**Kick-off: full-size walking humanoid robot for research**

University and institute robotics groups want a walking humanoid that they can program, push about and repair themselves. They study walking, balance and carrying in rooms built for people. We plan to build five a year.

**What it must do**
- Walk at 1.5 m/s on level floors, step sideways and turn on the spot, with no tether.
- Carry 5 kg in each hand, up to 600 mm from the shoulder, with the hand at any angle and the elbow free to move round obstacles.
- Run for 1.5 hours at an average of 600 W. The labs' chargers and bench supplies are 48 V.
- Give way at the legs when it lands hard or is shoved.
- Pass a doorway 800 mm wide and 2,000 mm high with its arms held in.
- Weigh no more than 80 kg with its battery, the limit of the labs' lifting gear.

**Safety**
- A stop button on the robot and a stop by radio must each cut every drive. The arms must then hold their load, and the computers must keep logging.
- Staff stand by while it is live, and it parks on a stand.

**Use and care**
- Indoors, with dust and damp floors round the legs.
- Charging and switching on must not need a cover removed.
- The labs have hand tools only. They must be able to take off a hand or an arm section.

**Cost and means**
- Aim for €100,000 a robot in parts and shop time. Tooling for the whole series may not pass €5,000.
- We are a prototype machine shop with two fitters. Our largest resin printer takes 335 × 200 × 300 mm.

Please come back with a layout, the sizing of every joint, and an honest list of what is tight.

**Design reasoning**

**What the weight asks of a leg**

I set the design mass at 72 kg, which leaves 8 kg under the limit. That is 706 N on one foot, and I allow three times that for a hard landing. Running time comes next: 600 W × 1.5 h = 900 Wh. A 48 V, 20 Ah pack holds 960 Wh and falls short once 6% of its capacity is gone. I take 25 Ah, which is 1,200 Wh. At 150 Wh/kg it weighs 8 kg, so the battery is the heaviest single item and belongs low in the trunk.

To place a foot anywhere at any angle takes six axes a leg: three at the hip, one at the knee, two at the ankle. A hand at any angle with a free elbow takes seven an arm. The neck gets two.

A step of about 550 mm at 1.5 m/s lasts 0.37 s. In that time the knee folds by some 60 degrees and opens by 70, which averages 350 deg/s and peaks near 550. I ask 720 deg/s of hip pitch and knee.

**Legs that give way**

The legs must yield to a shove, so the gearing has to run backward easily. A strain-wave gear of 120:1 is compact, but the rotor's inertia felt at the joint grows with the square of the ratio: (120/25)² = 23 times that of a 25:1 planetary. I take the planetary.

Two drive sizes cover hip and knee. The large one has a 4 N m motor, so 4 × 25 = 100 N m before losses; I rate it at 95, with 280 peak. The small one is rated at 60, with 180 peak, and does hip yaw and roll. Motors, reducers and bearings are bought. We turn the housings in 7075, with all bores cut in one chucking so that they line up. Each drive has one thin crossed-roller bearing at its output. A lip seal in front and an O-ring under the cover keep out dust and damp.

At 95 N m the knee holds the robot on one leg with the joint 95/706 = 135 mm ahead of the line of weight, enough for a walking crouch.

**Where the knee drive goes**

A drive at the knee is simplest. But its bought insides alone weigh 1.56 kg, and at 420 mm from the hip they add 1.56 × 0.42² = 0.28 kg m² to a leg that must swing in a third of a second. I put it on the hip axis instead, facing the pitch drive across the thigh. A 55 mm crank works an equal lever on the shank through a rod as long as the thigh, so the knee copies the crank one to one.

The price is rod force. With the leg straight the crank stands 25 degrees from the rod, so 280 N m makes 280 / (0.055 × sin 25°) = 12 kN. The controller holds the rod to that, which leaves about 170 N m at 140 degrees of bend. The crank is a steel fork that holds its 12 mm pin at both ends: 6,000 N / 113 mm² = 53 MPa in shear. The rod is 7075, 28 × 16 mm at its belly and fluted to a 4 mm web. With I = 8,500 mm⁴ over 420 mm it buckles near 34 kN, a little less for its slimmer ends.

The thigh is two 10 mm plates of 7075, 36 mm apart, joined by a spine in front. Crank and rod work between them. Plates can be milled flat on our machines, with the drive's bore and the bearing seat cut in one set-up.

**Two small motors for one ankle**

One motor for each ankle axis would need 36 N m from each. Two bought actuators of 18 N m, one above the other in the shank, work the heel through two rods. Together they pitch the foot, opposed they roll it, and either way both work: 2 × 18 = 36 N m, which the two axes share. Cranks and heel levers are both 45 mm. Rated torque moves the pressure point 36/706 = 51 mm from the ankle, almost to the side of the 110 mm foot. The peak of 110 N m moves it 156 mm, to the toe.

**Arms that hold**

Five kilos at 600 mm is 29.4 N m at the shoulder. I estimate the arm at 6 kg, centred 300 mm out, which adds about 18, so 47 in all. The larger module gives 50 rated and 70 peak. Here a strain-wave gear wins: at 120:1 the motor needs 0.54 N m and weighs 137 g, while 25:1 would call for something close to the small leg motor, at 495 g. A matched pair of crossed rollers carries the larger module's output. The wrist sees 5 × 9.81 × 0.234 = 11.5 N m, and nearly 2 more from the hand's own weight, against 14 rated.

Each module has a power-off brake. At the shoulder 0.5 N m × 120 = 60 N m holds the load when the power is cut.

The links between modules are hollow, with offset barrels. Milling them from solid would mean split halves and many hours. I have them sand-cast in A356 with 4 mm walls, then machine the seats. One set of six patterns serves both arms, which suits the tooling limit.

**A frame inside, covers outside**

A load-bearing moulded shell would need tools that five robots a year can't pay for. I use two laser-cut 6061 plates, 4.76 mm thick and 136 mm apart, with milled decks between them, on a milled 7075 pelvis. The covers carry little more than the stop button and a display, so they are resin prints with 3 mm walls. The trunk is 366 mm wide and the printer takes 335, so the upper covers have separate side wings, bonded on.

The palms and fingers are printed too, with a bought self-locking linear actuator to each finger. Neck actuators, computers, converters and sensors are bought.

**Power, stops and cables**

The stop button and the radio stop lie in series with the contactor's coil, so either one drops the motor bus. The computers' 12 V supply is taken ahead of the contactor. Arms, hands and neck run on 24 V from a converter that also passes back what a lowered arm returns.

Down each leg cables of 6 and 7 mm run from drive to drive, in loops outside. The arm's roll joints turn by 178 degrees or more each way and would wind up an outside cable, so a 3.5 mm cable runs through the modules' hollow shafts.

**Building and mending**

Drives and modules are built on the bench. The pelvis comes first, then the legs, the frame with its decks and battery, the waist band, the neck and head, the arms and last the trunk's covers. Cables are laid before the cover that hides them goes on. Six radial M3 screws hold each arm link to a module, so one key frees a hand or a forearm. The back cover leaves a bay open over the battery's charging socket and key. To change the pack, the lower back cover comes off first.

**Check against the brief**

- Speed 1.5 m/s: joint speeds allow it; to be tested.
- Sideways steps and turning: the axes are there; to be tested.
- 5 kg at 600 mm: 47 of 50 N m at the shoulder and about 13.4 of 14 at the wrist, too close on a guessed arm weight, which has to be worked out before we buy the modules. The hand centre reaches 256 + 210 + 144 + 90 = 700 mm. With the hand at any angle: missed. Turned square to a straight arm, the hand's centre reaches only about 520 mm, and the load must hang in hooked fingers; by friction alone I expect about 1.3 kg. A cure takes at least four times the grip, perhaps a stronger shoulder, and 178 mm more arm to point the hand straight down 600 mm out at shoulder height (√(600² + 234²) = 644 in place of 466), or more to turn it back: how far does the buyer want to go?
- 1.5 h at 600 W, 48 V: met on paper. A pack that has aged to 80% of its 1,200 Wh still gives 960 when drained fully, 60 more than the run takes; to be tested, also as the pack ages.
- Legs that give way: gearing of 25:1 and 10:1 and no leg brakes; to be tested.
- Doorway: met, 1,801 mm high and about 655 wide with the forearms folded forward.
- 80 kg: not shown. 72 is the mass I design for; the parts have still to be added up, and the robot weighed.
- Stops: both cut every drive, the arm brakes hold, the computers stay on. The fingers have no brakes, so their actuators are self-locking and must hold 100 N each without power. Of 5 kg hung in four fingers each takes 12.3 N, at most 60 mm from its knuckle, and the actuator pushes 8 mm from it: 12.3 × 60 / 8 = 92 N. Their grip without power is to be tested.
- Staff beside the live robot: missed. At a stop the legs go limp and the robot falls, too heavy for staff to catch. Near them it must wear a slack fall line from an overhead rail, hooked to eyes on the frame that reach through the covers. The load on both has to be worked out, and the line's way past the head. Until then, and on free walks, they stand clear with the radio stop.
- Parking on a stand: not in the model yet; the stand and its seats on the frame have to be drawn before release.
- Dust and damp: hip and knee drives are sealed, but the needle bearings of the knee rods and ankles are open; to be tested. The ankle actuators must be chosen with seals. The arm's rubber rings are trim, not seals.
- Charging and switching with covers on: met.
- Hand tools: one key undoes the screws of hands and arm sections; whether the inner cable has the slack to be unplugged is to be tested.
- €100,000: not costed. Cast links, printed covers and flat plates serve it.
- Tooling under €5,000: not costed; six casting patterns with their core boxes are the main item.
- Printer: met; the widest cover is 334 mm.

Tight spots:

- With the pelvis level on one foot, hip roll holds at least 706 × 0.13 = 92 N m, above its 60 rated and below its 180 peak. The robot can step, but must lean to stand so for long. Walking loads each hip so for up to half the time, which heats it like a steady 92 × √0.5 = 65 N m: roll needs a stronger motor, or a gait that leans enough, before release.
- Knee and ankle run close to their ratings on one leg. With 5 kg in each hand the weight grows by 10/72, or 14%, which takes both past their ratings, though far below their peaks, for the length of a step. Averaged like the hip's, the knee's load is 77 N m.
- Rising from a full squat leaves the knee bearings little static margin. The rod's 12 kN puts about 6 kN on each: the maker must confirm a higher static rating, or the controller's limit comes down.
- I estimate 292 MPa at the yaw plate's step and 720 MPa in the crank's fork. Both are tested first, as a break would fell the robot, and their fatigue life has still to be worked out. A step of 10 mm would see 420 MPa, so it is thickened upward to 12: 420 × (10/12)² = 292. The crank's steel must yield no lower than 1.5 × 720 = 1,080 MPa, so we rough it, have it hardened and tempered to 40 to 43 HRC, and then finish it.
- The joints have no padded stops; the controller ends their travel, but can't once the drives are cut. The legs need stops drawn in before release.
- About one pair of dowel holes in ten between a leg link and its drive will want a hand reamer.

The model that follows has no eyes for the fall line, seats for the stand, stops for the legs or cure for the arms. Next:

1. Fall line, stand, leg stops and the cure for hip roll, and the tests of yaw plate, crank and finger actuators: no release without them.
2. Battery: find one that fits the bay before the frame plates are cut.
3. Arms: work out their weight and ask the buyer before we choose the finger actuators, buy the modules or make the casting patterns.
4. Costs: price parts, shop time and patterns before we order.

design.py (build123d, millimetres) builds the pieces and their assembly, and ends with product, the parts list, where each made piece names the folder of its shop programs. Its other words: bodies: what moves as one, the first standing still; joins: how the copies of a body hold; joints: a tree, each at 0 in the pose drawn; loops: pins that close a linkage; couples: gears, screws, belts and cables; cables: drawn only; order: each copy with the way it comes from, and how far; show: about six seconds of the product at work; yearly: how many are made in a year; spec: the ratings, loads, sizes and flows of such a product; drives: what moves each axis; tools: tool points with their payload; balances: it walks, flies, swims or balances; tolerances: datums, sizes and fits that matter, by piece. Part 1 of 4:

FILE: design.py
"""Full-size walking research humanoid: six axes a leg, seven an arm, two in the neck, five in each hand.

x is the robot's right, y forward, z up."""

import math
from bisect import bisect
from collections import defaultdict, namedtuple
from functools import cache
from itertools import accumulate

from build123d import *


# ---------------------------------------------------------------- Sizes

RIGHT, LEFT = 1, -1
SIDE = {RIGHT: "right", LEFT: "left"}
X, Y, Z = Vector(1, 0, 0), Vector(0, 1, 0), Vector(0, 0, 1)
LEAD_IN = 0.5
SLIP = 0.04  # comes off a spigot or a bonded part
TIGHT = 0.02  # of a press fit
BEARING_FIT = 0.01  # goes on a shaft under a pressed inner ring
SEAT_UNDER, CUP_OVER = 0.03, 0.04  # a press seat in aluminium is reamed under size; a drawn needle cup comes over size
DRIVE_PLAY = 0.16  # comes off a drive's body
# Every screw is fitted with thread lock
# Carriers and flexsplines come with their pin holes under size, and are reamed through the holes of their outputs
PITCH = {2.5: 0.45, 3: 0.5, 4: 0.7, 5: 0.8, 6: 1, 8: 1.25}
CORE = {2.5: 2.05, 3: 2.5, 4: 3.3, 5: 4.2, 6: 5, 8: 6.8}
CLEAR = {2.5: 2.9, 3: 3.4, 4: 4.5, 5: 5.5, 6: 6.6, 8: 9}
COUNTERBORE = {4: 8, 5: 9.5, 6: 11}
HEADS = {"ISO4762": {3: (5.5, 3, 2.5), 4: (7, 4, 3), 5: (8.5, 5, 4), 6: (10, 6, 5)},  # across, high, key
         "ISO7380": {3: (5.7, 1.65, 2), 4: (7.6, 2.2, 2.5), 5: (9.5, 2.75, 3), 8: (14, 4.4, 5)}}

TRUNK_LEAN = 1.5
LEG_POSE = {LEFT: dict(yaw=0, roll=TRUNK_LEAN, pitch=29, knee=21.5, ankle=-7.5), RIGHT: dict(yaw=0, roll=-1.5, pitch=-6, knee=32, ankle=30)}
ARM_JOINTS = ("shoulder swing", "shoulder lift", "upper arm roll", "elbow", "forearm roll", "wrist bend", "flange roll")
ARM_POSE = {LEFT: (10, 72, 4, 44, 80, -93, -90), RIGHT: (-15, -76, 20, -39, 83, -76, 90)}

# Skeleton
HIP_X = 130  # middle to hip yaw axis
ROLL_DROP = 70  # yaw output to roll axis
PITCH_DROP = 60  # roll axis to pitch axis
LEG_OFFSET = 10  # yaw axis to the leg's plane
THIGH, SHANK, ANKLE_HEIGHT = 420, 410, 80
SHOULDER_X, SHOULDER_Z, SHOULDER_TILT = 258, 430, 20  # heights on the trunk count from the yaw outputs
UPPER_ARM, FOREARM, WRIST = 256, 210, 144
SHOULDER_NECK = 85  # from the lift axis back to the swing joint
NECK_Y, NECK_PITCH_Z = 4, 600

# Hip and knee drives; z runs from the output face to the cover
Drive = namedtuple("Drive", "name body flange flange_at circle bolts bearing stator rotor pilot out_circle out_screw cover_circle cover dome crown hub_circle hub_hole rated peak speed")
LARGE = Drive("Large", 140, 164, 10, 152, 12, 90, 124, 92, 50, 75, 6, 132, 140, 120, 3, 50, 20, 95, 280, 720)
SMALL = Drive("Small", 114, 136, 51, 126, 8, 70, 104, 74, 36, 56, 5, 111, 117, 100, 0, 40, 16, 60, 180, 600)
DRIVE_RATIO, DRIVE_FLANGE = 25, 8
NOSE_Z, ROLLER_Z, CARRIER_Z, RING_Z, STATOR_Z = 2, 7, 15, 26, 38
ROLLER_SECTION, RING_FLANGE, STACK = 8, 4, 16
FRONT_BEARING_Z, HUB_Z, SHIELD_Z, HOUSING_END, COVER_Z, BOARD_Z, MAGNET_TOP, DOME_Z = 45, 52, 57, 59, 63, 66, 63.8, 77
ENCODER_RING_T, SUN_HEX, PLUG_HOLE = 1.5, 7, 5
OUTLET_Y, OUTLET_Z, OUTLET_D = 8, 70.5, 8
LEG_CABLE, ARM_CABLE, PHASE_LEAD, FINE_LEAD = 7, 3.5, 1.5, 0.8
DRIVER_D, DRIVER_CIRCLE, DRIVER_PLUG_X, BOARD_T = 88, 79, 33, 1.6
PHASE_R, PHASE_ANGLES = 24, (90, 180, 270)
REDUCER_SCREWS, DRIVE_SKIN, DRIVE_WEB, NOSE_POCKET_ARC, PILOT_DEPTH = 12, 2, 2.5, 10, 5
RELIEF_Z = (RING_Z + 1, STATOR_Z - 2)
SHIELD_HOLE, SHIELD_HOLES, SHIELD_HOLE_CIRCLE, HUB_HOLES = 11, 24, 100, 6

# Hip
YAW_PLATE_T, YAW_STEP_T = 16, 10  # down from the yaw output
YAW_RISE, YAW_RISE_Y = 2, -80  # thickens the step upward, behind the yaw drive
ROLL_FACE = -102  # y of the roll drive's output
ROLL_FLAT, ROLL_FRONT = -133, -106
PAD_T, PAD_HALF, HIP_RING_T = 12, 38, 22
HIP_RING_STEP, YAW_BORE, BARREL_WALL, BARREL_HOLLOW, BARREL_ARC = 8, 28, 3, 23, 210

# Thigh and knee; x counts outward from the leg's plane
PLATE_IN, PLATE_OUT, PLATE_BOSS = 18, 28, 32
KNEE_FACE = 22  # the knee drive's output
KNEE_R, KNEE_SHAFT, KNEE_BEARING, KNEE_BEARING_W, KNEE_LIP = 30, 20, 37, 9, 3
LEVER, LEVER_ANGLE, CRANK_DISC = 55, 25, 6  # the angle from the shank's line
CRANK_FORK_R, CRANK_EYE, CRANK_CHEEK, BRIDGE_Y, BRIDGE_ARC = 56.5, 13, 5, -16.5, 30  # the crank's fork
ROD_W, ROD_DEPTH, ROD_EYE, ROD_BELLY, ROD_PLAY = 18, 16, 13, 28, 0.5
BELLY_Z, ROD_FLUTE, ROD_WEB = (-110, 82 - THIGH), 8, 4
PIN_D, PIN_LENGTH, NEEDLE_CUP = 12, 31, 16
CLIP_Y, CLIP_Z, CLIP_TAB, CLIP_T = -4, (-190, -280), 10, 1.5  # cable clips
SPINE_SCREWS = [(11, -96), (44, -96), (11, -190), (37, -190), (11, -280), (29, -280), (17, -360)]
GUARD_R, GUARD_SCREWS, GUARD_WALL = (71, 83), (75, 135, 195), 4
SPINE_DOWELS = [(27, -96), (24, -190)]
THIGH_POCKETS = [[(-42, -103), (-34, -183), (45, -183), (52, -103)], [(-32, -197), (-24, -273), (37, -273), (44, -197)], [(-22, -287), (-18, -353), (29, -353), (35, -287)]]
THIGH_SLOTS = [((-27, -120), (-21, -166)), ((-18, -214), (-13, -256)), ((-9, -304), (-7, -338))]
KNEE_POCKET, THIGH_FLOOR, SPINE_WALL = [(-19, -367), (-20, -388), (25, -388), (27, -367)], 2.5, 3.5
HEAD_WINDOW_R, HEAD_WINDOWS, SPOKE = (47, 72), (30, 90, 150, 210, 330), 12  # in the inner plate

# Shank, ankle and foot
SHANK_HALF, STEM_HALF, FORK_IN, FORK_OUT, FORK_R, CROTCH = 16, 13, 17.5, 28, 16, 40
MOTOR_Z = (-120, -225)
MOTOR_D, MOTOR_RING, MOTOR_CIRCLE, MOTOR_FACE, MOTOR_OUT_CIRCLE = 80, 100, 90, 28.5, 40
ANKLE_CRANK, ANKLE_CRANK_T, ANKLE_CRANK_BOSS, ROD_X = 45, 6.5, 3.5, 45
BALL_D, BALL_W, ROD_END_R, ROD_START, ANKLE_ROD_D = 16, 20, 12, 26, 11
CROSS_HALF_Y, CROSS_T, LUG_T, LUG_SINK = 22, 22, 12, 2
SOLE_T, FOOT_T, FOOT_HALF, HEEL_HALF, HEEL_Y, HEEL_R, BUMPER_Y, TOE_Y = 8, 16, 55, 39, -82, 18, -62, 155
HEEL_BRACKET_Y, EAR_T, FOOT_FLOOR = (-58, -36), 5, 2.5
SHANK_WALL, STEM_BORE, NECK_POCKET_FLOOR, NECK_POCKET_Z = 5, 18, -6, (-73, -17)
WAIST_POCKET = [(19, -17, -9), (37, -15, 8), (37, 15, 8), (19, 17, -9)]  # its front half: y, z and radius

# Trunk frame
PELVIS_HALF_Y, PELVIS_END, PELVIS_T = 68, 196, 26
PELVIS_RAIL, PELVIS_RIB_Y, PELVIS_FLOOR, PELVIS_STEP, PELVIS_STEP_X, IMU_BOSS, IMU_SEAT = 6, -28, 3, 6, 112, 13, 6
FRAME_T, DECK_T, DECK_HALF, DECK_SCREW_X = 4.76, 8, 102, 94
TRAY_Z, POWER_DECK_Z, COMPUTER_DECK_Z, NECK_DECK_Z = 90, 254, 320, 450  # their top faces
FRAME_WINDOWS = [[(54, 35), (76, 35), (76, 78), (54, 78)], [(92, 122), (111, 122), (111, 240), (92, 240)], [(103, 280), (132, 314), (114, 366), (103, 366)]]
MOUNT_T, MOUNT_HALF, MOUNT_SCREW, SLEEVE_END, SLEEVE_CIRCLE, SLEEVE_RECESS, SLEEVE_FLOOR = 12, 37, 30, 58, 52, 43, 4
POWER_BOARD, POWER_BOARD_AT, POWER_BOARD_LIFT = (110, 100), (-38, 0), 6
POWER_PLUGS = {"battery": (44, 2), "contactor": (44, -24), "logic": (44, 28), "left leg": (-44, -24), "right leg": (-44, 2), "arms": (-44, 28), "bus": (-20, -42), "stop": (14, -42), "coil": (28, -42)}

# Covers; rows are height, half width, back, front, fullness
WALL = 3
TORSO = [(89, 160, -108, 104, 4), (180, 160, -110, 108, 4), (300, 167, -117, 120, 4), (365, 180, -120, 124, 3.9), (420, 183, -113, 115, 3.6), (455, 175, -101, 100, 3.2),
         (478, 150, -84, 82, 2.8), (494, 100, -64, 66, 2.4), (510, 60, -49, 55, 2), (531, 43, -39, 47, 2)]
TORSO_SPLIT, TORSO_SEAM, WING_X = 300, 8, 149  # the covers are printed in sections that fit the vat
HUMP = [(89, 102, -135), (268, 118, -158), (294, 112, -112)]  # height, half width, back
BAY_HALF, BAY_TOP, BAY_R = 72, 240, 34
SLOT_W, SLOT_H, SLOT_Z = 160, 42, 343
STOP_AT, STOP_TILT, STOP_HOLE = (20, -93, 476), 30, 22.3
PANEL_AT, PANEL_TILT, PANEL_SIZE = (-36, -100, 459), 28, (48, 44)
SERVICE_SOCKET_AT, SOCKET_X = (-76, -112, 430), (-57, -19, 19, 57)
LOW_POSTS, HIGH_POSTS = [(101, 112), (104, 262)], [(100, 388), (140, 332)]
BAND_Z, BAND_R, BAND_GAP, BAND_SLOT_Z, BAND_POST = (12, 85), 72, 80, (50, 60), (93, 66)
HELMET = [(-59, 55, -5, 117, 2.2), (-38, 68, -30, 130, 2.2), (0, 86, -58, 142, 2.2), (40, 96, -71, 146, 2.2), (66, 97, -72, 146, 2.1), (161, 97, -72, 146, 2)]  # from the pitch axis
HELMET_DOME, VISOR_GAP = 92, 0.25
HEAD_PLATE_Y, HEAD_PLATE_T, HEAD_PLATE_HALF, HEAD_PLATE_Z, HELMET_SCREW_Z = 54, 8, 50, (-20, 50), (8, 42)
NECK_POST_D, NECK_POST_TOP, NECK_BRACKET_T, NECK_WAY = 64, 550, 8, 14

# Arms; a module's z runs from its seam to the back of its case
Module = namedtuple("Module", "name d tube case output rotor stack screws rollers pin_angle ratio barrel hub hatch rated peak speed")
BIG = Module("Shoulder", 60, 70, 47, 18, 31, 14, 6, 2, 45, 120, 62, 46, 48, 50, 70, 225)
LITTLE = Module("Wrist", 50, 60, 47, 16, 24, 12, 4, 1, 0, 80, 60, 42, 38, 14, 20, 225)
NECK_SERVO = Module("Neck", 50, 60, 40, 16, 0, 0, 4, 0, 0, 50, 0, 0, 0, 3, 5, 120)
SHOULDER_SPEED = 180  # the two shoulder axes run slower than their modules can
COLLAR, RING_W, RADIAL_Z, RADIAL_ANGLES, SPOTFACE, SPOT_D = 2.5, 4, 11.5, (60, 90, 120, 240, 270, 300), 1, 6.5
# Inside a module with one crossed roller; a second sets all behind it back by its width
THIN_ROLLER_W, END_PLATE_BOSS, CABLE_WELL = 5, 46, 20
MODULE_WALL, THIN_ROLLER_Z, SPLINE_Z, WAVE_Z, COIL_Z, SHAFT_BEARING_Z, BRAKE_Z, BRAKE_DISC_Z, SERVO_BOARD_Z = 4.5, 1.5, 6.5, (12.5, 17.5), 20, 32, 36, 39.2, 43
POCKET_Z, SHAFT_END, CABLE_TUBE, NECK_CIRCLE, WAVE_BORE = -5.5, 41.5, 7.5, 34, 10
SHAFT_D, SHAFT_FLAT, SPLINE_PIN_Z, MODULE_DOWEL, LEAD_WAY, END_PLATE_TIGHT = 10 + BEARING_FIT, 4.6, 9.5, 4, 4, 0.06
CAST_WALL, BORE_STOCK, PLUG_D = 4, 2.5, 36
# Necks of the links: x from the bend axis, y from and to, half width
SHOULDER_ROWS = ((-78.5, -35, 35, 35), (-64, -34, 37, 35), (-50, -14, 48, 34), (-36, 6, 56, 33), (-18, 10, 59, 33), (0, 11, 59, 33))
UPPER_ARM_ROWS = ((0, -43, -6, 33), (30, -44, -6, 31), (62, -44, -5, 28), (88, -41, 14, 33), (112, -37, 36, 37), (135, -36, 36, 36), (153.5, -35, 35, 35))
ELBOW_ROWS = ((-89.5, -35, 35, 35), (-76, -33, 36, 33), (-57, -13, 48, 31), (-38, 6, 56, 32), (-18, 10, 59, 33), (0, 11, 59, 33))
FOREARM_ROWS = ((0, -43, -6, 33), (30, -44, -6, 30), (54, -42, -4, 27), (70, -37, 13, 28), (86, -32, 30, 31), (106, -31, 31, 31), (125.5, -30, 30, 30))
WRIST_ROWS = ((-71.5, -30, 30, 30), (-59, -29, 32, 30), (-46, -11, 44, 29), (-32, 6, 53, 28), (-16, 10, 57, 28), (0, 11, 57, 28))
HAND_LINK_ROWS = ((0, -39, -6, 28), (26, -40, -5, 27), (48, -39, -3, 26), (65, -35, 14, 29), (82, -31, 30, 30.5), (102, -30, 30, 30), (121.5, -30, 30, 30))

# Hands: x from the flange, the back of the hand toward z
PALM = [(-9.5, -30, 30, -30, 30, 2), (8, -30, 30, -29, 29, 2), (34, -39, 39, -19, 22, 3), (60, -44, 44, -15, 21, 4), (100, -43, 43, -10, 18, 5)]
DIGITS = ("first finger", "second finger", "third finger", "fourth finger", "thumb")
KNUCKLE_X, FINGER_Y, FINGER_W = 93, (-30, -10, 10, 30), 12
GRIP_AT = (90, 0, -25)
PUSH_Z, PUSH_STROKE, THUMB_CLOSED, SERVO_X, SERVO_W, SERVO_H = 8, 4.5, 2.5, (-52, -16), 14, 12


# ---------------------------------------------------------------- Ways of drawing

DOWN = (Align.CENTER, Align.CENTER, Align.MAX)
UP = (Align.CENTER, Align.CENTER, Align.MIN)


def polar(r, angle):
    return r * math.cos(math.radians(angle)), r * math.sin(math.radians(angle))


def circle(d, count, start=0):
    """Evenly spaced spots on a bolt circle."""
    return [polar(d / 2, start + 360 * k / count) for k in range(count)]


def both(spots):
    """Spots, and their mirror images."""
    return [(s * u, v) for u, v in spots for s in (1, -1)]


def on_x(x, spots):
    return [(x, u, v) for u, v in spots]


def on_y(y, spots):
    return [(u, y, v) for u, v in spots]


def on_z(z, spots):
    return [(u, v, z) for u, v in spots]


def facing(point, way):
    """A place at the point, with its z along way."""
    way = Vector(way).normalized()
    across = Y if abs(way.X) > 0.99 else X - way * way.X
    return Location(Plane(point, x_dir=across, z_dir=way))


def drill(points, way, d, depth, mode=Mode.SUBTRACT):
    """Round holes (or posts) from the points; way points back at the drill."""
    with Locations(*[facing(p, way) for p in points]):
        Cylinder(d / 2, depth, align=DOWN, mode=mode)


def tap(points, way, d, depth):
    """Blind tapped holes, drilled three pitches deeper than the thread."""
    drill(points, way, d, depth)
    drill(points, way, CORE[d], depth + 3 * PITCH[d])


def lead_in(points, way, d):
    """Chamfers the mouths of bores."""
    with Locations(*[facing(p, way) for p in points]):
        Cone(d / 2 - LEAD_IN, d / 2 + LEAD_IN, 2 * LEAD_IN, align=DOWN, mode=Mode.SUBTRACT)


def block(xs, ys, zs, mode=Mode.ADD):
    with Locations((min(xs), min(ys), min(zs))):
        Box(abs(xs[1] - xs[0]), abs(ys[1] - ys[0]), abs(zs[1] - zs[0]), align=Align.MIN, mode=mode)


def belt(*wheels):
    """The face inside a belt laid anticlockwise round wheels (u, v, radius); a negative radius is a hollow."""
    runs = []
    for (u, v, r), (s, t, q) in zip(wheels, wheels[1:] + wheels[:1]):
        heading = math.atan2(t - v, s - u) - math.asin((q - r) / math.hypot(s - u, t - v))
        out = Vector(math.sin(heading), -math.cos(heading))
        runs.append((Vector(u, v) + out * r, Vector(s, t) + out * q))
    edges = []
    for (a, b), (c, _) in zip(runs, runs[1:] + runs[:1]):
        edges.append(Edge.make_line(a, b))
        if (c - b).length > 1e-6:
            edges.append(Edge.make_tangent_arc(b, b - a, c))
    return Face(Wire(edges))


def kidney(inside, outside, angle, arc):
    """A curved slot between two radii, its middle at the angle; arc lies between the centres of its round ends."""
    first, last = angle - arc / 2, angle + arc / 2
    rims = [Edge.make_three_point_arc(*(polar(r, a) for a in angles)) for r, angles in ((outside, (first, angle, last)), (inside, (last, angle, first)))]
    return Face(Wire([edge for rim, other in (rims, rims[::-1]) for edge in (rim, Edge.make_tangent_arc(rim @ 1, rim % 1, other @ 0))]))


def outline(corners, radius=0):
    """A polygon of corners (u, v) or (u, v, radius), rounded."""
    if sum(a[0] * b[1] - a[1] * b[0] for a, b in zip(corners, corners[1:] + corners[:1])) < 0:
        corners = corners[::-1]
    wheels = []
    for before, corner, after in zip(corners[-1:] + corners[:-1], corners, corners[1:] + corners[:1]):
        here, r = Vector(corner[:2]), corner[2] if len(corner) > 2 else radius
        a, b = (Vector(before[:2]) - here).normalized(), (Vector(after[:2]) - here).normalized()
        centre = here + (a + b) * (r / abs(a.cross(b).Z)) if r else here
        wheels.append((centre.X, centre.Y, math.copysign(r, b.cross(a).Z)))
    return belt(*wheels)


def symmetric(corners):
    """Corners of the right half, from the bottom up, completed by the left."""
    return corners + [(-c[0], *c[1:]) for c in corners[::-1]]


def turned(corners, axis=Axis.Z, mode=Mode.ADD):
    """Revolves corners (diameter, height) or (diameter, height, chamfer) about the axis."""
    points = []
    for before, corner, after in zip(corners[-1:] + corners[:-1], corners, corners[1:] + corners[:1]):
        here = Vector(corner[0] / 2, corner[1])
        points += [here + (Vector(n[0] / 2, n[1]) - here).normalized() * corner[2] for n in (before, after)] if len(corner) > 2 else [here]
    across = Y if abs(axis.direction.X) > 0.99 else X
    revolve(Face(Wire.make_polygon([axis.position + across * p.X + axis.direction * p.Y for p in points])), axis, mode=mode)


def ring(bore, outside, width):
    with BuildPart() as part:
        Cylinder(outside / 2, width, align=UP)
        Hole(bore / 2)
    return part.part


def section(x, y0, y1, z0, z1, n):
    """The outline across X at x. n: 2 is an ellipse, 6 nearly square."""
    y, half, mid, edges = (y0 + y1) / 2, (y1 - y0) / 2, (z0 + z1) / 2, []
    turns = [k * math.pi / 400 for k in range(401)]
    for high in (z1 - mid, z0 - mid):
        fine = [Vector(x, y + half * math.copysign(abs(math.cos(t)) ** (2 / n), math.cos(t)), mid + high * abs(math.sin(t)) ** (2 / n) * (0 < k < 400)) for k, t in enumerate(turns)]
        run = [0, *accumulate((b - a).length for a, b in zip(fine, fine[1:]))]
        spots = [(bisect(run, s := run[-1] * k / 12) - 1, s) for k in range(1, 12)]
        points = [fine[0], *(fine[i] + (fine[i + 1] - fine[i]) * ((s - run[i]) / (run[i + 1] - run[i])) for i, s in spots), fine[-1]]
        ways = [Vector(0, 0, way * high).normalized() * (run[-1] / 12) for way in (1, -1)]
        edges.append(Edge.make_spline(points, ways, parameters=list(range(13)), scale=False))
    return Wire(edges)


def even(rows, count):
    """Rows at even steps, on curves that pass through the given ones and never overshoot them."""
    steps = [math.hypot(b[0] - a[0], max(abs(v - u) for u, v in zip(a[1:5], b[1:5]))) for a, b in zip(rows, rows[1:])]
    rates = [[(v - u) / h for u, v in zip(a, b)] for a, b, h in zip(rows, rows[1:], steps)]
    slopes = [rates[0], *([2 * p * q / (p + q) if p * q > 0 else 0 for p, q in zip(a, b)] for a, b in zip(rates, rates[1:])), rates[-1]]
    out = []
    for i in range(count):
        s, k = i * sum(steps) / (count - 1), 0
        while k < len(steps) - 1 and s > steps[k]:
            s, k = s - steps[k], k + 1
        t, h = s / steps[k], steps[k]
        out.append([(1 + 2 * t) * (1 - t) ** 2 * a + t * (1 - t) ** 2 * h * p + t * t * (3 - 2 * t) * b + t * t * (t - 1) * h * q for a, b, p, q in zip(rows[k], rows[k + 1], slopes[k], slopes[k + 1])])
    return out


def body(rows, wall=0.0, dome=0, count=20, at=Plane.XY):
    """A smooth solid along X through rows (x, y0, y1, z0, z1, n), its far end closed by a dome of that depth. With wall (one, or one a row): the room inside, which runs past an open end."""
    if wall:
        walls = wall if isinstance(wall, list) else [wall] * len(rows)
        near = [(rows[max(k - 1, 0)], rows[min(k + 1, len(rows) - 1)]) for k in range(len(rows))]
        rows = [[r[0], *(r[i] + w * math.hypot(1, (b[i] - a[i]) / (b[0] - a[0])) * (1 if i % 2 else -1) for i in range(1, 5)), r[5]] for r, w, (a, b) in zip(rows, walls, near)]
        rows[0][0] -= 1
        rows[-1][0] += -wall if dome else 1
    if dome:
        x, y0, y1, z0, z1, n = rows[-1]
        y, z = (y0 + y1) / 2, (z0 + z1) / 2
        rows = rows[:-1] + [(x - (dome - wall) * (1 - math.sqrt(1 - f * f)), y + (y0 - y) * f, y + (y1 - y) * f, z + (z0 - z) * f, z + (z1 - z) * f, n) for f in (0.99, 0.97, 0.93, 0.87, 0.8, 0.7, 0.6, 0.5, 0.4, 0.3, 0.2, 0.1)]
    return Solid.make_loft([at * section(*r) for r in even(rows, count)])


def upright(rows, **how):
    """A body along Z through rows (height, half width, back, front, n)."""
    return body([(z, -half, half, back, front, n) for z, half, back, front, n in rows], at=Plane((0, 0, 0), x_dir=Z, z_dir=Y), **how)


def mirrored(piece, about=Plane.YZ):
    with BuildPart() as part:
        add(piece.mirror(about))
    return part.part


# ---------------------------------------------------------------- Standard parts

def make_screw(standard, d, length):
    across, high, key = HEADS[standard][d]
    with BuildPart() as part:
        head = [(across, high, 0.1 * d)] if standard == "ISO4762" else [(across, 0.15 * high), (0.88 * across, 0.48 * high), (0.62 * across, 0.85 * high), (0.5 * across, high)]
        turned([(0, -length), (d, -length, 0.12 * d), (d, 0), (across, 0), *head, (0, high)])
        with BuildSketch(Plane.XY.offset(high)):
            RegularPolygon(key / 2, 6, major_radius=False)
        extrude(amount=-0.55 * high, mode=Mode.SUBTRACT)
    return part.part


def make_dowel(d, length):
    with BuildPart() as part:
        turned([(0, 0), (d, 0, 0.1 * d), (d, length, 0.1 * d), (0, length)])
    return part.part


def make_extractor_pin(length):
    """An ankle pin; a screw in its outer end draws it."""
    with BuildPart() as part:
        add(make_dowel(PIN_D, length))
        drill([(0, 0, length)], Z, 6, 12)
    return part.part


def grommet(bore, hole, wall):
    """As fitted, stretched on its cable. Its collar lies on z = 0; the barb catches behind the wall."""
    with BuildPart() as part:
        turned([(bore, 1.5), (hole + 0.8, 1.5, 0.3), (hole + 0.8, 0), (hole, 0), (hole, -wall), (hole + 0.8, -wall), (hole - 0.4, -wall - 1.2), (bore, -wall - 1.2)])
    return part.part


def make_jam_nut():
    with BuildPart() as part:
        with BuildSketch():
            RegularPolygon(13 / 2, 6, major_radius=False)
            Circle(4, mode=Mode.SUBTRACT)
        extrude(amount=4)
    return part.part


# ---------------------------------------------------------------- Hip and knee drives

def mount_spots(s):
    return circle(s.circle, s.bolts, 180 / s.bolts)


def output_spots(s):
    return circle(s.out_circle, 8, 22.5)


def dowel_spots(s):
    return circle(s.out_circle, 2)


def keeper_spots(s):
    return circle(s.out_circle, 2, 90)


def reducer_spots(s):
    return circle(s.bearing + 24, REDUCER_SCREWS)


def cover_spots(s):
    return circle(s.cover_circle, 4, 45)


DRIVER_SPOTS, OUTLETS = circle(DRIVER_CIRCLE, 3, 60), both([(OUTLET_Y, OUTLET_Z)])
ROTOR_SEAT, ENCODER_RING_Z = 21 + SLIP, MAGNET_TOP - ENCODER_RING_T  # a 6801 bearing is bonded into the seat


def housing_relief(s):
    """The groove between the reducer's seat and the stator's: its bore, its diameter and its two flanks."""
    return s.stator - 2, s.body - 2 * DRIVE_WEB, *RELIEF_Z


def housing_blank(s):
    """The housing before its nose is pocketed."""
    bore, relief, low, high = housing_relief(s)
    roller, body_d, flange_end = s.bearing + 2 * ROLLER_SECTION, s.body - DRIVE_PLAY, s.flange_at + DRIVE_FLANGE
    back = [(body_d, flange_end), (body_d, HOUSING_END, LEAD_IN)] if flange_end < HOUSING_END else []
    with BuildPart() as part:
        turned([(roller - 4, NOSE_Z, LEAD_IN), (body_d, NOSE_Z, 1), (body_d, s.flange_at), (s.flange, s.flange_at, LEAD_IN), (s.flange, flange_end, LEAD_IN), *back,
                (s.stator, HOUSING_END, LEAD_IN), (s.stator, STATOR_Z), (bore, STATOR_Z), (bore, high), (relief, high), (relief, low), (bore, low), (bore, RING_Z),
                (roller, RING_Z, LEAD_IN), (roller, ROLLER_Z), (roller - 4, ROLLER_Z)])
        drill(on_z(flange_end, mount_spots(s)), Z, CLEAR[5], DRIVE_FLANGE)
        tap(on_z(RING_Z, reducer_spots(s)), Z, 4, 9)
        tap(on_z(HOUSING_END, cover_spots(s)), Z, 3, 6)
    return part.part


NOSE_POCKET_DEPTH = RING_Z - DRIVE_WEB - NOSE_Z


def housing(s):
    """Pockets in the nose leave a rib at each of the reducer's screws"""
    inside, outside = s.bearing / 2 + ROLLER_SECTION + DRIVE_SKIN, s.body / 2 - DRIVE_SKIN
    with BuildPart() as part:
        add(housing_blank(s))
        with BuildSketch(Plane.XY.offset(NOSE_Z)):
            for k in range(REDUCER_SCREWS):
                add(kidney(inside, outside, (k + 0.5) * 360 / REDUCER_SCREWS, NOSE_POCKET_ARC))
        extrude(amount=NOSE_POCKET_DEPTH, mode=Mode.SUBTRACT)
    return part.part


def output_flange(s):
    recess = s.out_circle - 2 * s.out_screw - 1
    with BuildPart() as part:
        turned([(s.pilot, 0, LEAD_IN), (s.bearing + 4, 0, LEAD_IN), (s.bearing + 4, ROLLER_Z), (s.bearing, ROLLER_Z), (s.bearing, CARRIER_Z, LEAD_IN), (recess, CARRIER_Z, LEAD_IN), (recess, PILOT_DEPTH), (s.pilot, PILOT_DEPTH, LEAD_IN)])
        drill(on_z(0, output_spots(s)), -Z, CLEAR[s.out_screw], CARRIER_Z)
        drill(on_z(0, dowel_spots(s)), -Z, 6 - TIGHT, CARRIER_Z)
        drill(on_z(0, keeper_spots(s)), -Z, CLEAR[4], CARRIER_Z)
        drill(on_z(0, keeper_spots(s)), -Z, COUNTERBORE[4], 5)
    return part.part


def hub_blank(s):
    """The rotor hub before it is broached."""
    seat, back = s.rotor - 8 - SLIP, STATOR_Z + STACK
    with BuildPart() as part:
        turned([(s.rotor - 12, STATOR_Z, 0.3), (seat, STATOR_Z, LEAD_IN), (seat, back), (s.rotor - 5, back), (s.rotor - 5, back + 1), (14.5, back + 1), (14.5, SHIELD_Z), (12 + BEARING_FIT, SHIELD_Z),
                (12 + BEARING_FIT, ENCODER_RING_Z, 0.3), (10.5 - SLIP, ENCODER_RING_Z), (10.5 - SLIP, MAGNET_TOP), (SUN_HEX - 0.2, MAGNET_TOP), (SUN_HEX - 0.2, HUB_Z, 0.8), (s.rotor - 12, HUB_Z)])
        drill(on_z(back + 1, circle(s.hub_circle, HUB_HOLES)), Z, s.hub_hole, back + 1 - HUB_Z)
    return part.part


def rotor_hub(s):
    """It drives the sun by a hexagon."""
    with BuildPart() as part:
        add(hub_blank(s))
        with BuildSketch(Plane.XY.offset(HUB_Z)):
            RegularPolygon((SUN_HEX - TIGHT) / 2, 6, major_radius=False)
        extrude(amount=MAGNET_TOP - HUB_Z, mode=Mode.SUBTRACT)
    return part.part


def end_shield(s):
    """Bedded on the housing in liquid gasket; the cover's O-ring lies on its other face."""
    with BuildPart() as part:
        turned([(ROTOR_SEAT, SHIELD_Z, 0.3), (s.stator - SLIP, SHIELD_Z, LEAD_IN), (s.stator - SLIP, HOUSING_END), (s.cover, HOUSING_END, 0.3), (s.cover, COVER_Z, 0.3), (s.dome - 4.1, COVER_Z),
                (s.dome - 4.1, BOARD_Z, LEAD_IN), (70, BOARD_Z), (70, COVER_Z), (18, COVER_Z), (18, SHIELD_Z + 5), (ROTOR_SEAT, SHIELD_Z + 5)])
        drill(on_z(COVER_Z, circle(2 * PHASE_R, 4)), Z, 18, COVER_Z - SHIELD_Z)  # ways for the phase leads
        drill(on_z(COVER_Z, cover_spots(s)), Z, CLEAR[3], COVER_Z - HOUSING_END)
        drill(on_z(BOARD_Z, DRIVER_SPOTS), Z, 3, BOARD_Z - SHIELD_Z)
    return part.part


def drive_cover(s):
    crown = [(s.dome - 22, DOME_Z), (s.dome - 22, DOME_Z + s.crown, 1)] if s.crown else []
    hollow = [(s.dome - 26, DOME_Z + s.crown - 2), (s.dome - 26, DOME_Z - 2)] if s.crown else []
    with BuildPart() as part:
        turned([(s.dome + 0.4, COVER_Z), (s.cover, COVER_Z, 0.3), (s.cover, BOARD_Z, LEAD_IN), (s.dome, BOARD_Z), (s.dome, DOME_Z, 1), *crown, (PLUG_HOLE, DOME_Z + s.crown),
                (PLUG_HOLE, DOME_Z + s.crown - 2), *hollow, (s.dome - 4, DOME_Z - 2), (s.dome - 4, COVER_Z + 1.2), (s.dome + 0.4, COVER_Z + 1.2)])
        drill(on_z(BOARD_Z, cover_spots(s)), Z, CLEAR[3], BOARD_Z - COVER_Z)
        drill(on_x(s.dome / 2, OUTLETS), X, OUTLET_D, 5)
    return part.part


def reducer_case(s):
    """Ring gears of the slow stage and of the fast stage, which nests inside the rotor."""
    outside, nose = s.bearing + 2 * ROLLER_SECTION - SLIP, s.rotor - 18
    with BuildPart() as part:
        turned([(s.bearing + 9, CARRIER_Z), (outside, CARRIER_Z, LEAD_IN), (outside, RING_Z), (s.stator - 2.4, RING_Z), (s.stator - 2.4, RING_Z + RING_FLANGE), (outside, RING_Z + RING_FLANGE), (outside, 35),
                (nose, 35), (nose, FRONT_BEARING_Z + 5), (ROTOR_SEAT, FRONT_BEARING_Z + 5), (ROTOR_SEAT, FRONT_BEARING_Z), (18, FRONT_BEARING_Z), (18, 43), (nose - 9, 43), (nose - 9, 32), (s.bearing + 9, 32)])
        drill(on_z(RING_Z + RING_FLANGE, reducer_spots(s)), Z, CLEAR[4], RING_FLANGE)
    return part.part


def reducer_carrier(s):
    """The output carrier, with the planets and the fast stage as one solid"""
    with BuildPart() as part:
        turned([(4 + SLIP, CARRIER_Z), (s.bearing + 4, CARRIER_Z), (s.bearing + 4, 17), (s.bearing + 8, 17), (s.bearing + 8, 31), (s.rotor - 28, 31), (s.rotor - 28, 42), (11, 42), (11, 30), (4 + SLIP, 30)])
        drill(on_z(CARRIER_Z, output_spots(s)), -Z, s.out_screw, 13)
        drill(on_z(CARRIER_Z, keeper_spots(s)), -Z, 4, 8)
        drill(on_z(CARRIER_Z, dowel_spots(s)), -Z, 6 + TIGHT, 6)
    return part.part


def make_reducer_sun():
    with BuildPart() as part:
        turned([(4.6, 31), (10, 31), (10, FRONT_BEARING_Z - 1), (12 + BEARING_FIT, FRONT_BEARING_Z - 1), (12 + BEARING_FIT, HUB_Z), (4.6, HUB_Z)])
        with BuildSketch(Plane.XY.offset(HUB_Z)):
            RegularPolygon(SUN_HEX / 2, 6, major_radius=False)
            Circle(2.3, mode=Mode.SUBTRACT)
        extrude(amount=10)
    return part.part


def stator(s):
    bore, back = s.rotor + 1, STATOR_Z + STACK
    with BuildPart() as part:
        turned([(bore, STATOR_Z), (bore + 3, STATOR_Z), (bore + 3, STATOR_Z - 2.5, 1), (s.stator - 6, STATOR_Z - 2.5, 1), (s.stator - 6, STATOR_Z), (s.stator - SLIP, STATOR_Z),
                (s.stator - SLIP, back), (s.stator - 6, back), (s.stator - 6, back + 2.5, 1), (bore + 3, back + 2.5, 1), (bore + 3, back), (bore, back)])
    return part.part


def make_o_ring(bore):
    with BuildPart() as part:
        Torus(bore / 2 + 0.75, 0.75)
    return part.part


SPINDLE_LENGTH = MAGNET_TOP - 2 - CARRIER_Z - 1


def make_encoder_spindle():
    """Carries the output's angle through the hollow sun to the board."""
    with BuildPart() as part:
        Cylinder(2, SPINDLE_LENGTH, align=UP)
    return part.part


def make_driver_board():
    with BuildPart() as part:
        with BuildSketch():
            Circle(DRIVER_D / 2)
            with Locations(*DRIVER_SPOTS):
                Circle(1.6, mode=Mode.SUBTRACT)
            with Locations(*[polar(PHASE_R, angle) for angle in PHASE_ANGLES]):  # for the motor's leads
                Circle(1, mode=Mode.SUBTRACT)
        extrude(amount=BOARD_T)
    return part.part


def make_large_housing():
    return housing(LARGE)


def make_small_housing():
    return housing(SMALL)


def make_large_output_flange():
    return output_flange(LARGE)


def make_small_output_flange():
    return output_flange(SMALL)


def make_large_rotor_hub():
    return rotor_hub(LARGE)


def make_small_rotor_hub():
    return rotor_hub(SMALL)


def make_large_end_shield():
    """Drilled out between the board and the cover's spigot."""
    with BuildPart() as part:
        add(end_shield(LARGE))
        drill(on_z(BOARD_Z, circle(SHIELD_HOLE_CIRCLE, SHIELD_HOLES, 180 / SHIELD_HOLES)), Z, SHIELD_HOLE, BOARD_Z - SHIELD_Z)
    return part.part


def make_small_end_shield():
    return end_shield(SMALL)


def make_large_cover():
    return drive_cover(LARGE)


def make_small_cover():
    return drive_cover(SMALL)


# ---------------------------------------------------------------- Hips

ROLL_BACK = ROLL_FACE - SMALL.flange_at
ROLL_TOP = ROLL_DROP - YAW_STEP_T
ROLL_SCREWS, ROLL_DOWELS = both([(42, -113), (42, -126)]), both([(29, -119)])
HIP_RING_X = LEG_OFFSET - PLATE_OUT - LARGE.flange_at - DRIVE_FLANGE
SPIGOT_H = 3


def make_yaw_plate():
    """Hangs under the yaw drive and reaches back to the roll housing."""
    with BuildPart() as part:
        with BuildSketch(Plane.XY.offset(YAW_RISE)):
            add(belt((0, 0, 39), (-45, ROLL_FLAT + 5.5, 5), (45, ROLL_FLAT + 5.5, 5)))
        extrude(amount=-YAW_PLATE_T - YAW_RISE)
        block((-60, 60), (YAW_RISE_Y, 40), (0, YAW_RISE), Mode.SUBTRACT)
        block((-60, 60), (ROLL_FLAT, ROLL_FACE), (-YAW_PLATE_T, -YAW_STEP_T), Mode.SUBTRACT)
        turned([(0, 0), (SMALL.pilot - SLIP, 0), (SMALL.pilot - SLIP, SPIGOT_H, LEAD_IN), (0, SPIGOT_H)])
        drill([(0, 0, SPIGOT_H)], Z, YAW_BORE, YAW_PLATE_T + SPIGOT_H)
        drill(on_z(0, output_spots(SMALL)), Z, CLEAR[5], YAW_PLATE_T)
        drill(on_z(YAW_RISE, dowel_spots(SMALL) + ROLL_DOWELS), Z, 6 + TIGHT, YAW_PLATE_T + YAW_RISE)
        drill(on_z(YAW_RISE, ROLL_SCREWS), Z, CLEAR[6], YAW_PLATE_T + YAW_RISE)
    return part.part


def make_roll_housing():
    """The barrel that the roll drive sinks into; its origin is on the roll axis, under the yaw axis."""
    r = SMALL.flange / 2
    with BuildPart() as part:
        with BuildSketch(Plane.XZ.offset(-ROLL_FRONT)):
            add(belt((0, 0, r), (45, ROLL_TOP - 6, 6), (-45, ROLL_TOP - 6, 6)))
        extrude(amount=ROLL_FRONT - ROLL_FLAT)
        drill([(0, ROLL_BACK, 0)], -Y, SMALL.flange, ROLL_FLAT - ROLL_BACK, Mode.ADD)
        drill([(0, ROLL_BACK, 0)], -Y, SMALL.body, ROLL_FRONT - ROLL_BACK)
        lead_in([(0, ROLL_BACK, 0)], -Y, SMALL.body)
        with BuildSketch(Plane.XZ.offset(-ROLL_FRONT)):  # hollow round the drive's nose, below the screws
            add(kidney(r - BARREL_WALL - 22, r - BARREL_WALL, 270, BARREL_ARC))
        extrude(amount=BARREL_HOLLOW, mode=Mode.SUBTRACT)
        tap(on_y(ROLL_BACK, mount_spots(SMALL)), -Y, 5, 13)
        tap(on_z(ROLL_TOP, ROLL_SCREWS), Z, 6, 12)
        drill(on_z(ROLL_TOP, ROLL_DOWELS), Z, 6 - TIGHT, 6.5)
    return part.part


@cache
def make_right_hip_bracket():
    """A pad on the roll output, and the ring that holds the pitch drive."""
    inner, pad_front = HIP_RING_X - HIP_RING_T, ROLL_FACE + PAD_T
    with BuildPart() as part:
        with BuildSketch(Plane.YZ.offset(inner)):
            add(belt((0, -PITCH_DROP, LARGE.flange / 2 + 1), (pad_front - 3, PAD_HALF - 3, 3), (ROLL_FACE + 3, PAD_HALF - 3, 3), (ROLL_FACE + 30, -PITCH_DROP - 20, 30)))
        extrude(amount=HIP_RING_T)
        with BuildSketch(Plane.YZ.offset(HIP_RING_X)):
            add(outline([(ROLL_FACE, PAD_HALF), (ROLL_FACE, -PAD_HALF), (pad_front, -PAD_HALF), (pad_front, PAD_HALF)], 3))
        extrude(amount=PAD_HALF - HIP_RING_X)
        block((inner, inner + HIP_RING_STEP), (0, LARGE.flange), (-PITCH_DROP - LARGE.flange, PAD_HALF), Mode.SUBTRACT)  # the ring's front half is thinner
        drill([(HIP_RING_X, 0, -PITCH_DROP)], X, LARGE.body, HIP_RING_T)
        lead_in([(HIP_RING_X, 0, -PITCH_DROP)], X, LARGE.body)
        drill(on_x(HIP_RING_X, [(y, z - PITCH_DROP) for y, z in mount_spots(LARGE)]), X, 5, HIP_RING_T)
        drill(on_y(ROLL_FACE, output_spots(SMALL)), -Y, CLEAR[5], PAD_T)
        drill(on_y(ROLL_FACE, dowel_spots(SMALL)), -Y, 6 + TIGHT, PAD_T)
    return part.part


def make_left_hip_bracket():
    return mirrored(make_right_hip_bracket())


# ---------------------------------------------------------------- Thighs and knees

LEVER_Y, LEVER_Z = polar(LEVER, 270 - LEVER_ANGLE)
THIGH_OUTLINE = belt((0, 0, GUARD_R[1] + 0.5), (-148, -135, -100), (-124, -335, -100), (0, -THIGH, KNEE_R), (158, -130, -100))  # hollow behind, where the shank folds against it
CLIP_SCREWS = [(CLIP_Y - CLIP_TAB, z) for z in CLIP_Z]
KNEE_SEAT = KNEE_BEARING - SEAT_UNDER
GUARD_SPOTS = [polar(sum(GUARD_R) / 2, angle) for angle in GUARD_SCREWS]


def finish_thigh_plate(side):
    """Knee boss, bearing seat and lightening of the plate on that side of the leg's plane."""
    knee = [(side * PLATE_BOSS, 0, -THIGH)]
    drill(knee, X * side, 2 * KNEE_R - 4, PLATE_BOSS - PLATE_OUT, Mode.ADD)
    drill(knee, X * side, KNEE_SEAT, PLATE_BOSS - PLATE_IN - KNEE_LIP)
    drill(knee, X * side, KNEE_BEARING - 5, PLATE_BOSS - PLATE_IN)
    lead_in(knee, X * side, KNEE_SEAT)
    face = Plane.YZ.offset(side * PLATE_OUT)
    for corners in [*THIGH_POCKETS, KNEE_POCKET]:
        extrude(face * outline(corners, 8), PLATE_OUT - PLATE_IN - THIGH_FLOOR, dir=X * -side, mode=Mode.SUBTRACT)
    for top, bottom in THIGH_SLOTS:
        extrude(face * belt((*top, 7), (*bottom, 7)), PLATE_OUT - PLATE_IN, dir=X * -side, mode=Mode.SUBTRACT)


def head_window(angle):
    """Between hub and rim of the inner plate, with half a spoke left on each side."""
    inside, outside = HEAD_WINDOW_R
    apex = polar(SPOKE, angle)
    with BuildSketch() as window:
        Circle(outside)
        Circle(inside, mode=Mode.SUBTRACT)
        add(outline([apex, *moved([polar(2 * outside, angle + turn) for turn in (-30, 30)], apex)]), mode=Mode.INTERSECT)
        fillet(window.vertices(), 8)
    return window.sketch

@cache
def make_right_inner_thigh_plate():
    thick, windows = PLATE_OUT - PLATE_IN, [head_window(angle) for angle in HEAD_WINDOWS]
    with BuildPart() as part:
        with BuildSketch(Plane.YZ.offset(-PLATE_OUT)):
            add(THIGH_OUTLINE)
            add(windows, mode=Mode.SUBTRACT)
        extrude(amount=thick)
        finish_thigh_plate(-1)
        turned([(0, -PLATE_OUT), (LARGE.pilot - SLIP, -PLATE_OUT), (LARGE.pilot - SLIP, -PLATE_OUT - SPIGOT_H, LEAD_IN), (0, -PLATE_OUT - SPIGOT_H)], Axis.X)
        drill(on_x(-PLATE_IN, [(0, 0)]), X, 36, thick + SPIGOT_H)
        drill(on_x(-PLATE_IN, output_spots(LARGE)), X, CLEAR[6], thick)
        drill(on_x(-PLATE_IN, dowel_spots(LARGE) + SPINE_DOWELS), X, 6 + TIGHT, thick)
        drill(on_x(-PLATE_IN, SPINE_SCREWS), X, 5, thick)
        drill(on_x(-PLATE_IN, GUARD_SPOTS), X, CLEAR[4], thick)
        drill(on_x(-PLATE_OUT, GUARD_SPOTS), -X, COUNTERBORE[4], 4.5)
    return part.part


@cache
def make_right_outer_thigh_plate():
    thick = PLATE_OUT - PLATE_IN
    with BuildPart() as part:
        with BuildSketch(Plane.YZ.offset(PLATE_IN)):
            add(THIGH_OUTLINE)
        extrude(amount=thick)
        finish_thigh_plate(1)
        drill([(PLATE_BOSS, 0, 0)], X, LARGE.flange, PLATE_BOSS - PLATE_OUT, Mode.ADD)
        drill([(PLATE_BOSS, 0, 0)], X, LARGE.body, PLATE_BOSS - PLATE_IN)
        lead_in([(PLATE_BOSS, 0, 0)], X, LARGE.body)
        drill(on_x(PLATE_BOSS, mount_spots(LARGE)), X, 5, PLATE_BOSS - PLATE_IN)
        drill(on_x(PLATE_OUT, SPINE_SCREWS), X, CLEAR[5], thick)
        drill(on_x(PLATE_OUT, SPINE_DOWELS), X, 6 + TIGHT, thick)
        drill(on_x(PLATE_OUT, CLIP_SCREWS), X, 4, thick)
    return part.part


def make_left_inner_thigh_plate():
    return mirrored(make_right_inner_thigh_plate())


def make_left_outer_thigh_plate():
    return mirrored(make_right_outer_thigh_plate())


CLIP_LIFT = LEG_CABLE / 2 + CLIP_T


def make_cable_clip():
    """Its tab lies on z = 0, and the cable runs along x."""
    with BuildPart() as part:
        drill([(5, 0, CLIP_LIFT)], X, 2 * CLIP_LIFT - 0.2, 10, Mode.ADD)
        block((-5, 5), (-CLIP_TAB - 5, 0), (0, CLIP_T))
        drill([(5, 0, CLIP_LIFT)], X, LEG_CABLE, 10)
        drill([(0, -CLIP_TAB, CLIP_T)], Z, CLEAR[4], CLIP_T)
    return part.part


def make_thigh_spine():
    """Joins the two plates along the front of the thigh"""
    rear, (high_front, high), (low_front, low) = 3, (56, -86), (32, -369)

    def front(z):
        return high_front + (low_front - high_front) * (z - high) / (low - high)

    with BuildPart() as part:
        with BuildSketch(Plane.YZ):
            add(outline([(rear, high), (rear, low), (low_front, low), (high_front, high)], 8))
            for (_, top), (_, bottom), *_ in THIGH_POCKETS:
                add(outline([(rear + SPINE_WALL, top), (rear + SPINE_WALL, bottom), (front(bottom) - SPINE_WALL, bottom), (front(top) - SPINE_WALL, top)], 7), mode=Mode.SUBTRACT)
        extrude(amount=PLATE_IN, both=True)
        drill(on_x(PLATE_IN, SPINE_SCREWS), X, CLEAR[5], 2 * PLATE_IN)
        drill(on_x(PLATE_IN, SPINE_DOWELS), X, 6 - TIGHT, 2 * PLATE_IN)
    return part.part


def make_crank_guard():
    """Closes the head of the thigh above and behind the knee crank."""
    inside, outside = GUARD_R
    with BuildPart() as part:
        with BuildSketch(Plane.YZ):
            Circle(outside)
            Circle(inside, mode=Mode.SUBTRACT)
            add(outline([(0, 0), *(polar(3 * outside, angle) for angle in (GUARD_SCREWS[0] - 8, GUARD_SCREWS[1], GUARD_SCREWS[2] + 7))]), mode=Mode.INTERSECT)
            for first, second in zip(GUARD_SCREWS, GUARD_SCREWS[1:]):  # hollow between its screws
                add(kidney(inside - 12, outside - GUARD_WALL, (first + second) / 2, second - first - 20), mode=Mode.SUBTRACT)
        extrude(amount=PLATE_IN, both=True)
        drill(on_x(PLATE_IN, GUARD_SPOTS), X, CORE[4], 2 * PLATE_IN)
        for side in SIDE:
            drill(on_x(side * PLATE_IN, GUARD_SPOTS), X * side, 4, 12)
    return part.part


ROD_GAP = ROD_W / 2 + ROD_PLAY  # from the leg's plane to a cheek
CRANK_T, CRANK_TOP = KNEE_FACE - ROD_GAP, KNEE_FACE + ROD_GAP + CRANK_CHEEK


def knee_crank_blank():
    """The knee crank before its fork is slotted."""
    eye, fork = (CRANK_FORK_R, 0, CRANK_EYE), kidney(CRANK_FORK_R - CRANK_EYE, CRANK_FORK_R + CRANK_EYE, -BRIDGE_ARC / 2, BRIDGE_ARC)
    with BuildPart() as part:
        with BuildSketch():
            add(belt((0, 0, 47), (*polar(CRANK_FORK_R, -BRIDGE_ARC), CRANK_EYE), eye))
        extrude(amount=-CRANK_DISC)
        with BuildSketch() as boss:
            add([belt((28, 0, 5), eye), fork])
            fillet(boss.vertices().sort_by_distance(polar(CRANK_FORK_R - CRANK_EYE, -BRIDGE_ARC / 2))[0], 6)
        extrude(amount=-CRANK_T)
        extrude(fork, CRANK_TOP, dir=-Z)
        turned([(0, 0), (LARGE.pilot - SLIP, 0), (LARGE.pilot - SLIP, SPIGOT_H, LEAD_IN), (0, SPIGOT_H)])
        drill([(0, 0, SPIGOT_H)], Z, 36, CRANK_T + SPIGOT_H)
        drill(on_z(0, output_spots(LARGE)), Z, CLEAR[6], CRANK_T)
        drill(on_z(0, dowel_spots(LARGE)), Z, 6 + TIGHT, CRANK_T)
        drill([(LEVER, 0, 0)], Z, PIN_D - BEARING_FIT, CRANK_TOP)
        lead_in([(LEVER, 0, -CRANK_TOP)], -Z, PIN_D - BEARING_FIT)
    return part.part


@cache
def make_knee_crank():
    """On the right knee drive's output. Its fork holds the pin at both ends, and is bridged on the side away from the rod"""
    with BuildPart() as part:
        add(knee_crank_blank())
        with BuildSketch(Plane.YZ):
            add(outline([(y, side * ROD_GAP - KNEE_FACE) for y, side in ((BRIDGE_Y, 1), (BRIDGE_Y, -1), (LEVER, -1), (LEVER, 1))], 5))
        extrude(amount=2 * LEVER, mode=Mode.SUBTRACT)
    return part.part


def make_left_knee_crank():
    return mirrored(make_knee_crank(), Plane.XZ)


def make_knee_rod():
    half, neck = ROD_DEPTH / 2, 26
    with BuildPart() as part:
        with BuildSketch(Plane.YZ):
            add(belt((0, 0, ROD_EYE), (-half - 20, -neck, -20), (-half - 20, neck - THIGH, -20), (0, -THIGH, ROD_EYE), (half + 20, neck - THIGH, -20), (half + 20, -neck, -20)))
        extrude(amount=ROD_W / 2, both=True)
        block((-ROD_BELLY / 2, ROD_BELLY / 2), (-half, half), BELLY_Z)
        for side in SIDE:  # flutes toward the thigh plates
            extrude(Plane.YZ.offset(side * ROD_WEB / 2) * belt((0, BELLY_Z[0] - 12, ROD_FLUTE / 2), (0, BELLY_Z[1] + 12, ROD_FLUTE / 2)), ROD_BELLY, dir=X * side, mode=Mode.SUBTRACT)
        drill(on_x(ROD_W / 2, [(0, 0), (0, -THIGH)]), X, NEEDLE_CUP - SEAT_UNDER, ROD_W)
        lead_in(on_x(ROD_W / 2, [(0, 0), (0, -THIGH)]), X, NEEDLE_CUP - SEAT_UNDER)
    return part.part


def knee_pin(stock):
    """Hardened and ground: the rod's needles run on it."""
    with BuildPart() as part:
        turned([(0, -PIN_LENGTH), (PIN_D + TIGHT + stock, -PIN_LENGTH, LEAD_IN + stock / 2), (PIN_D + TIGHT + stock, stock / 2 - 0.4), (PIN_D + TIGHT + 0.8, 0), (16, 0), (16, 1.5, 0.3), (0, 1.5)])
    return part.part


def make_knee_pin():
    return knee_pin(0)


KNEE_SPAN = PLATE_IN + KNEE_LIP + KNEE_BEARING_W  # to the bearings' outer faces


def make_knee_shaft():
    end = KNEE_SPAN - 0.1  # the caps bear on the inner rings
    with BuildPart() as part:
        turned([(8, -end), (KNEE_SHAFT - 0.01, -end, LEAD_IN), (KNEE_SHAFT - 0.01, end, LEAD_IN), (8, end), (8, end - 16), (CORE[8], end - 16), (CORE[8], 16 - end), (8, 16 - end)])
    return part.part


def make_knee_cap():
    with BuildPart() as part:
        turned([(CLEAR[8], 0), (25, 0), (25, 2.5), (54, 2.5, LEAD_IN), (54, 11, 2.5), (16, 11), (16, 6), (CLEAR[8], 6)])
    return part.part


def make_knee_spacer():
    with BuildPart() as part:
        turned([(KNEE_SHAFT + 0.1, 0, 0.3), (25, 0), (25, PLATE_IN + KNEE_LIP - SHANK_HALF), (KNEE_SHAFT + 0.1, PLATE_IN + KNEE_LIP - SHANK_HALF)])
    return part.part


# ---------------------------------------------------------------- Shanks and ankles

MOTOR_SPOTS, MOTOR_OUT_SPOTS = circle(MOTOR_CIRCLE, 6), circle(MOTOR_OUT_CIRCLE, 6, 30)
STEM_TOP, FORK_TOP, CLEVIS_END = -290, 76 - SHANK, -74
MOTOR_FLANGE_Z = MOTOR_FACE + SHANK_HALF
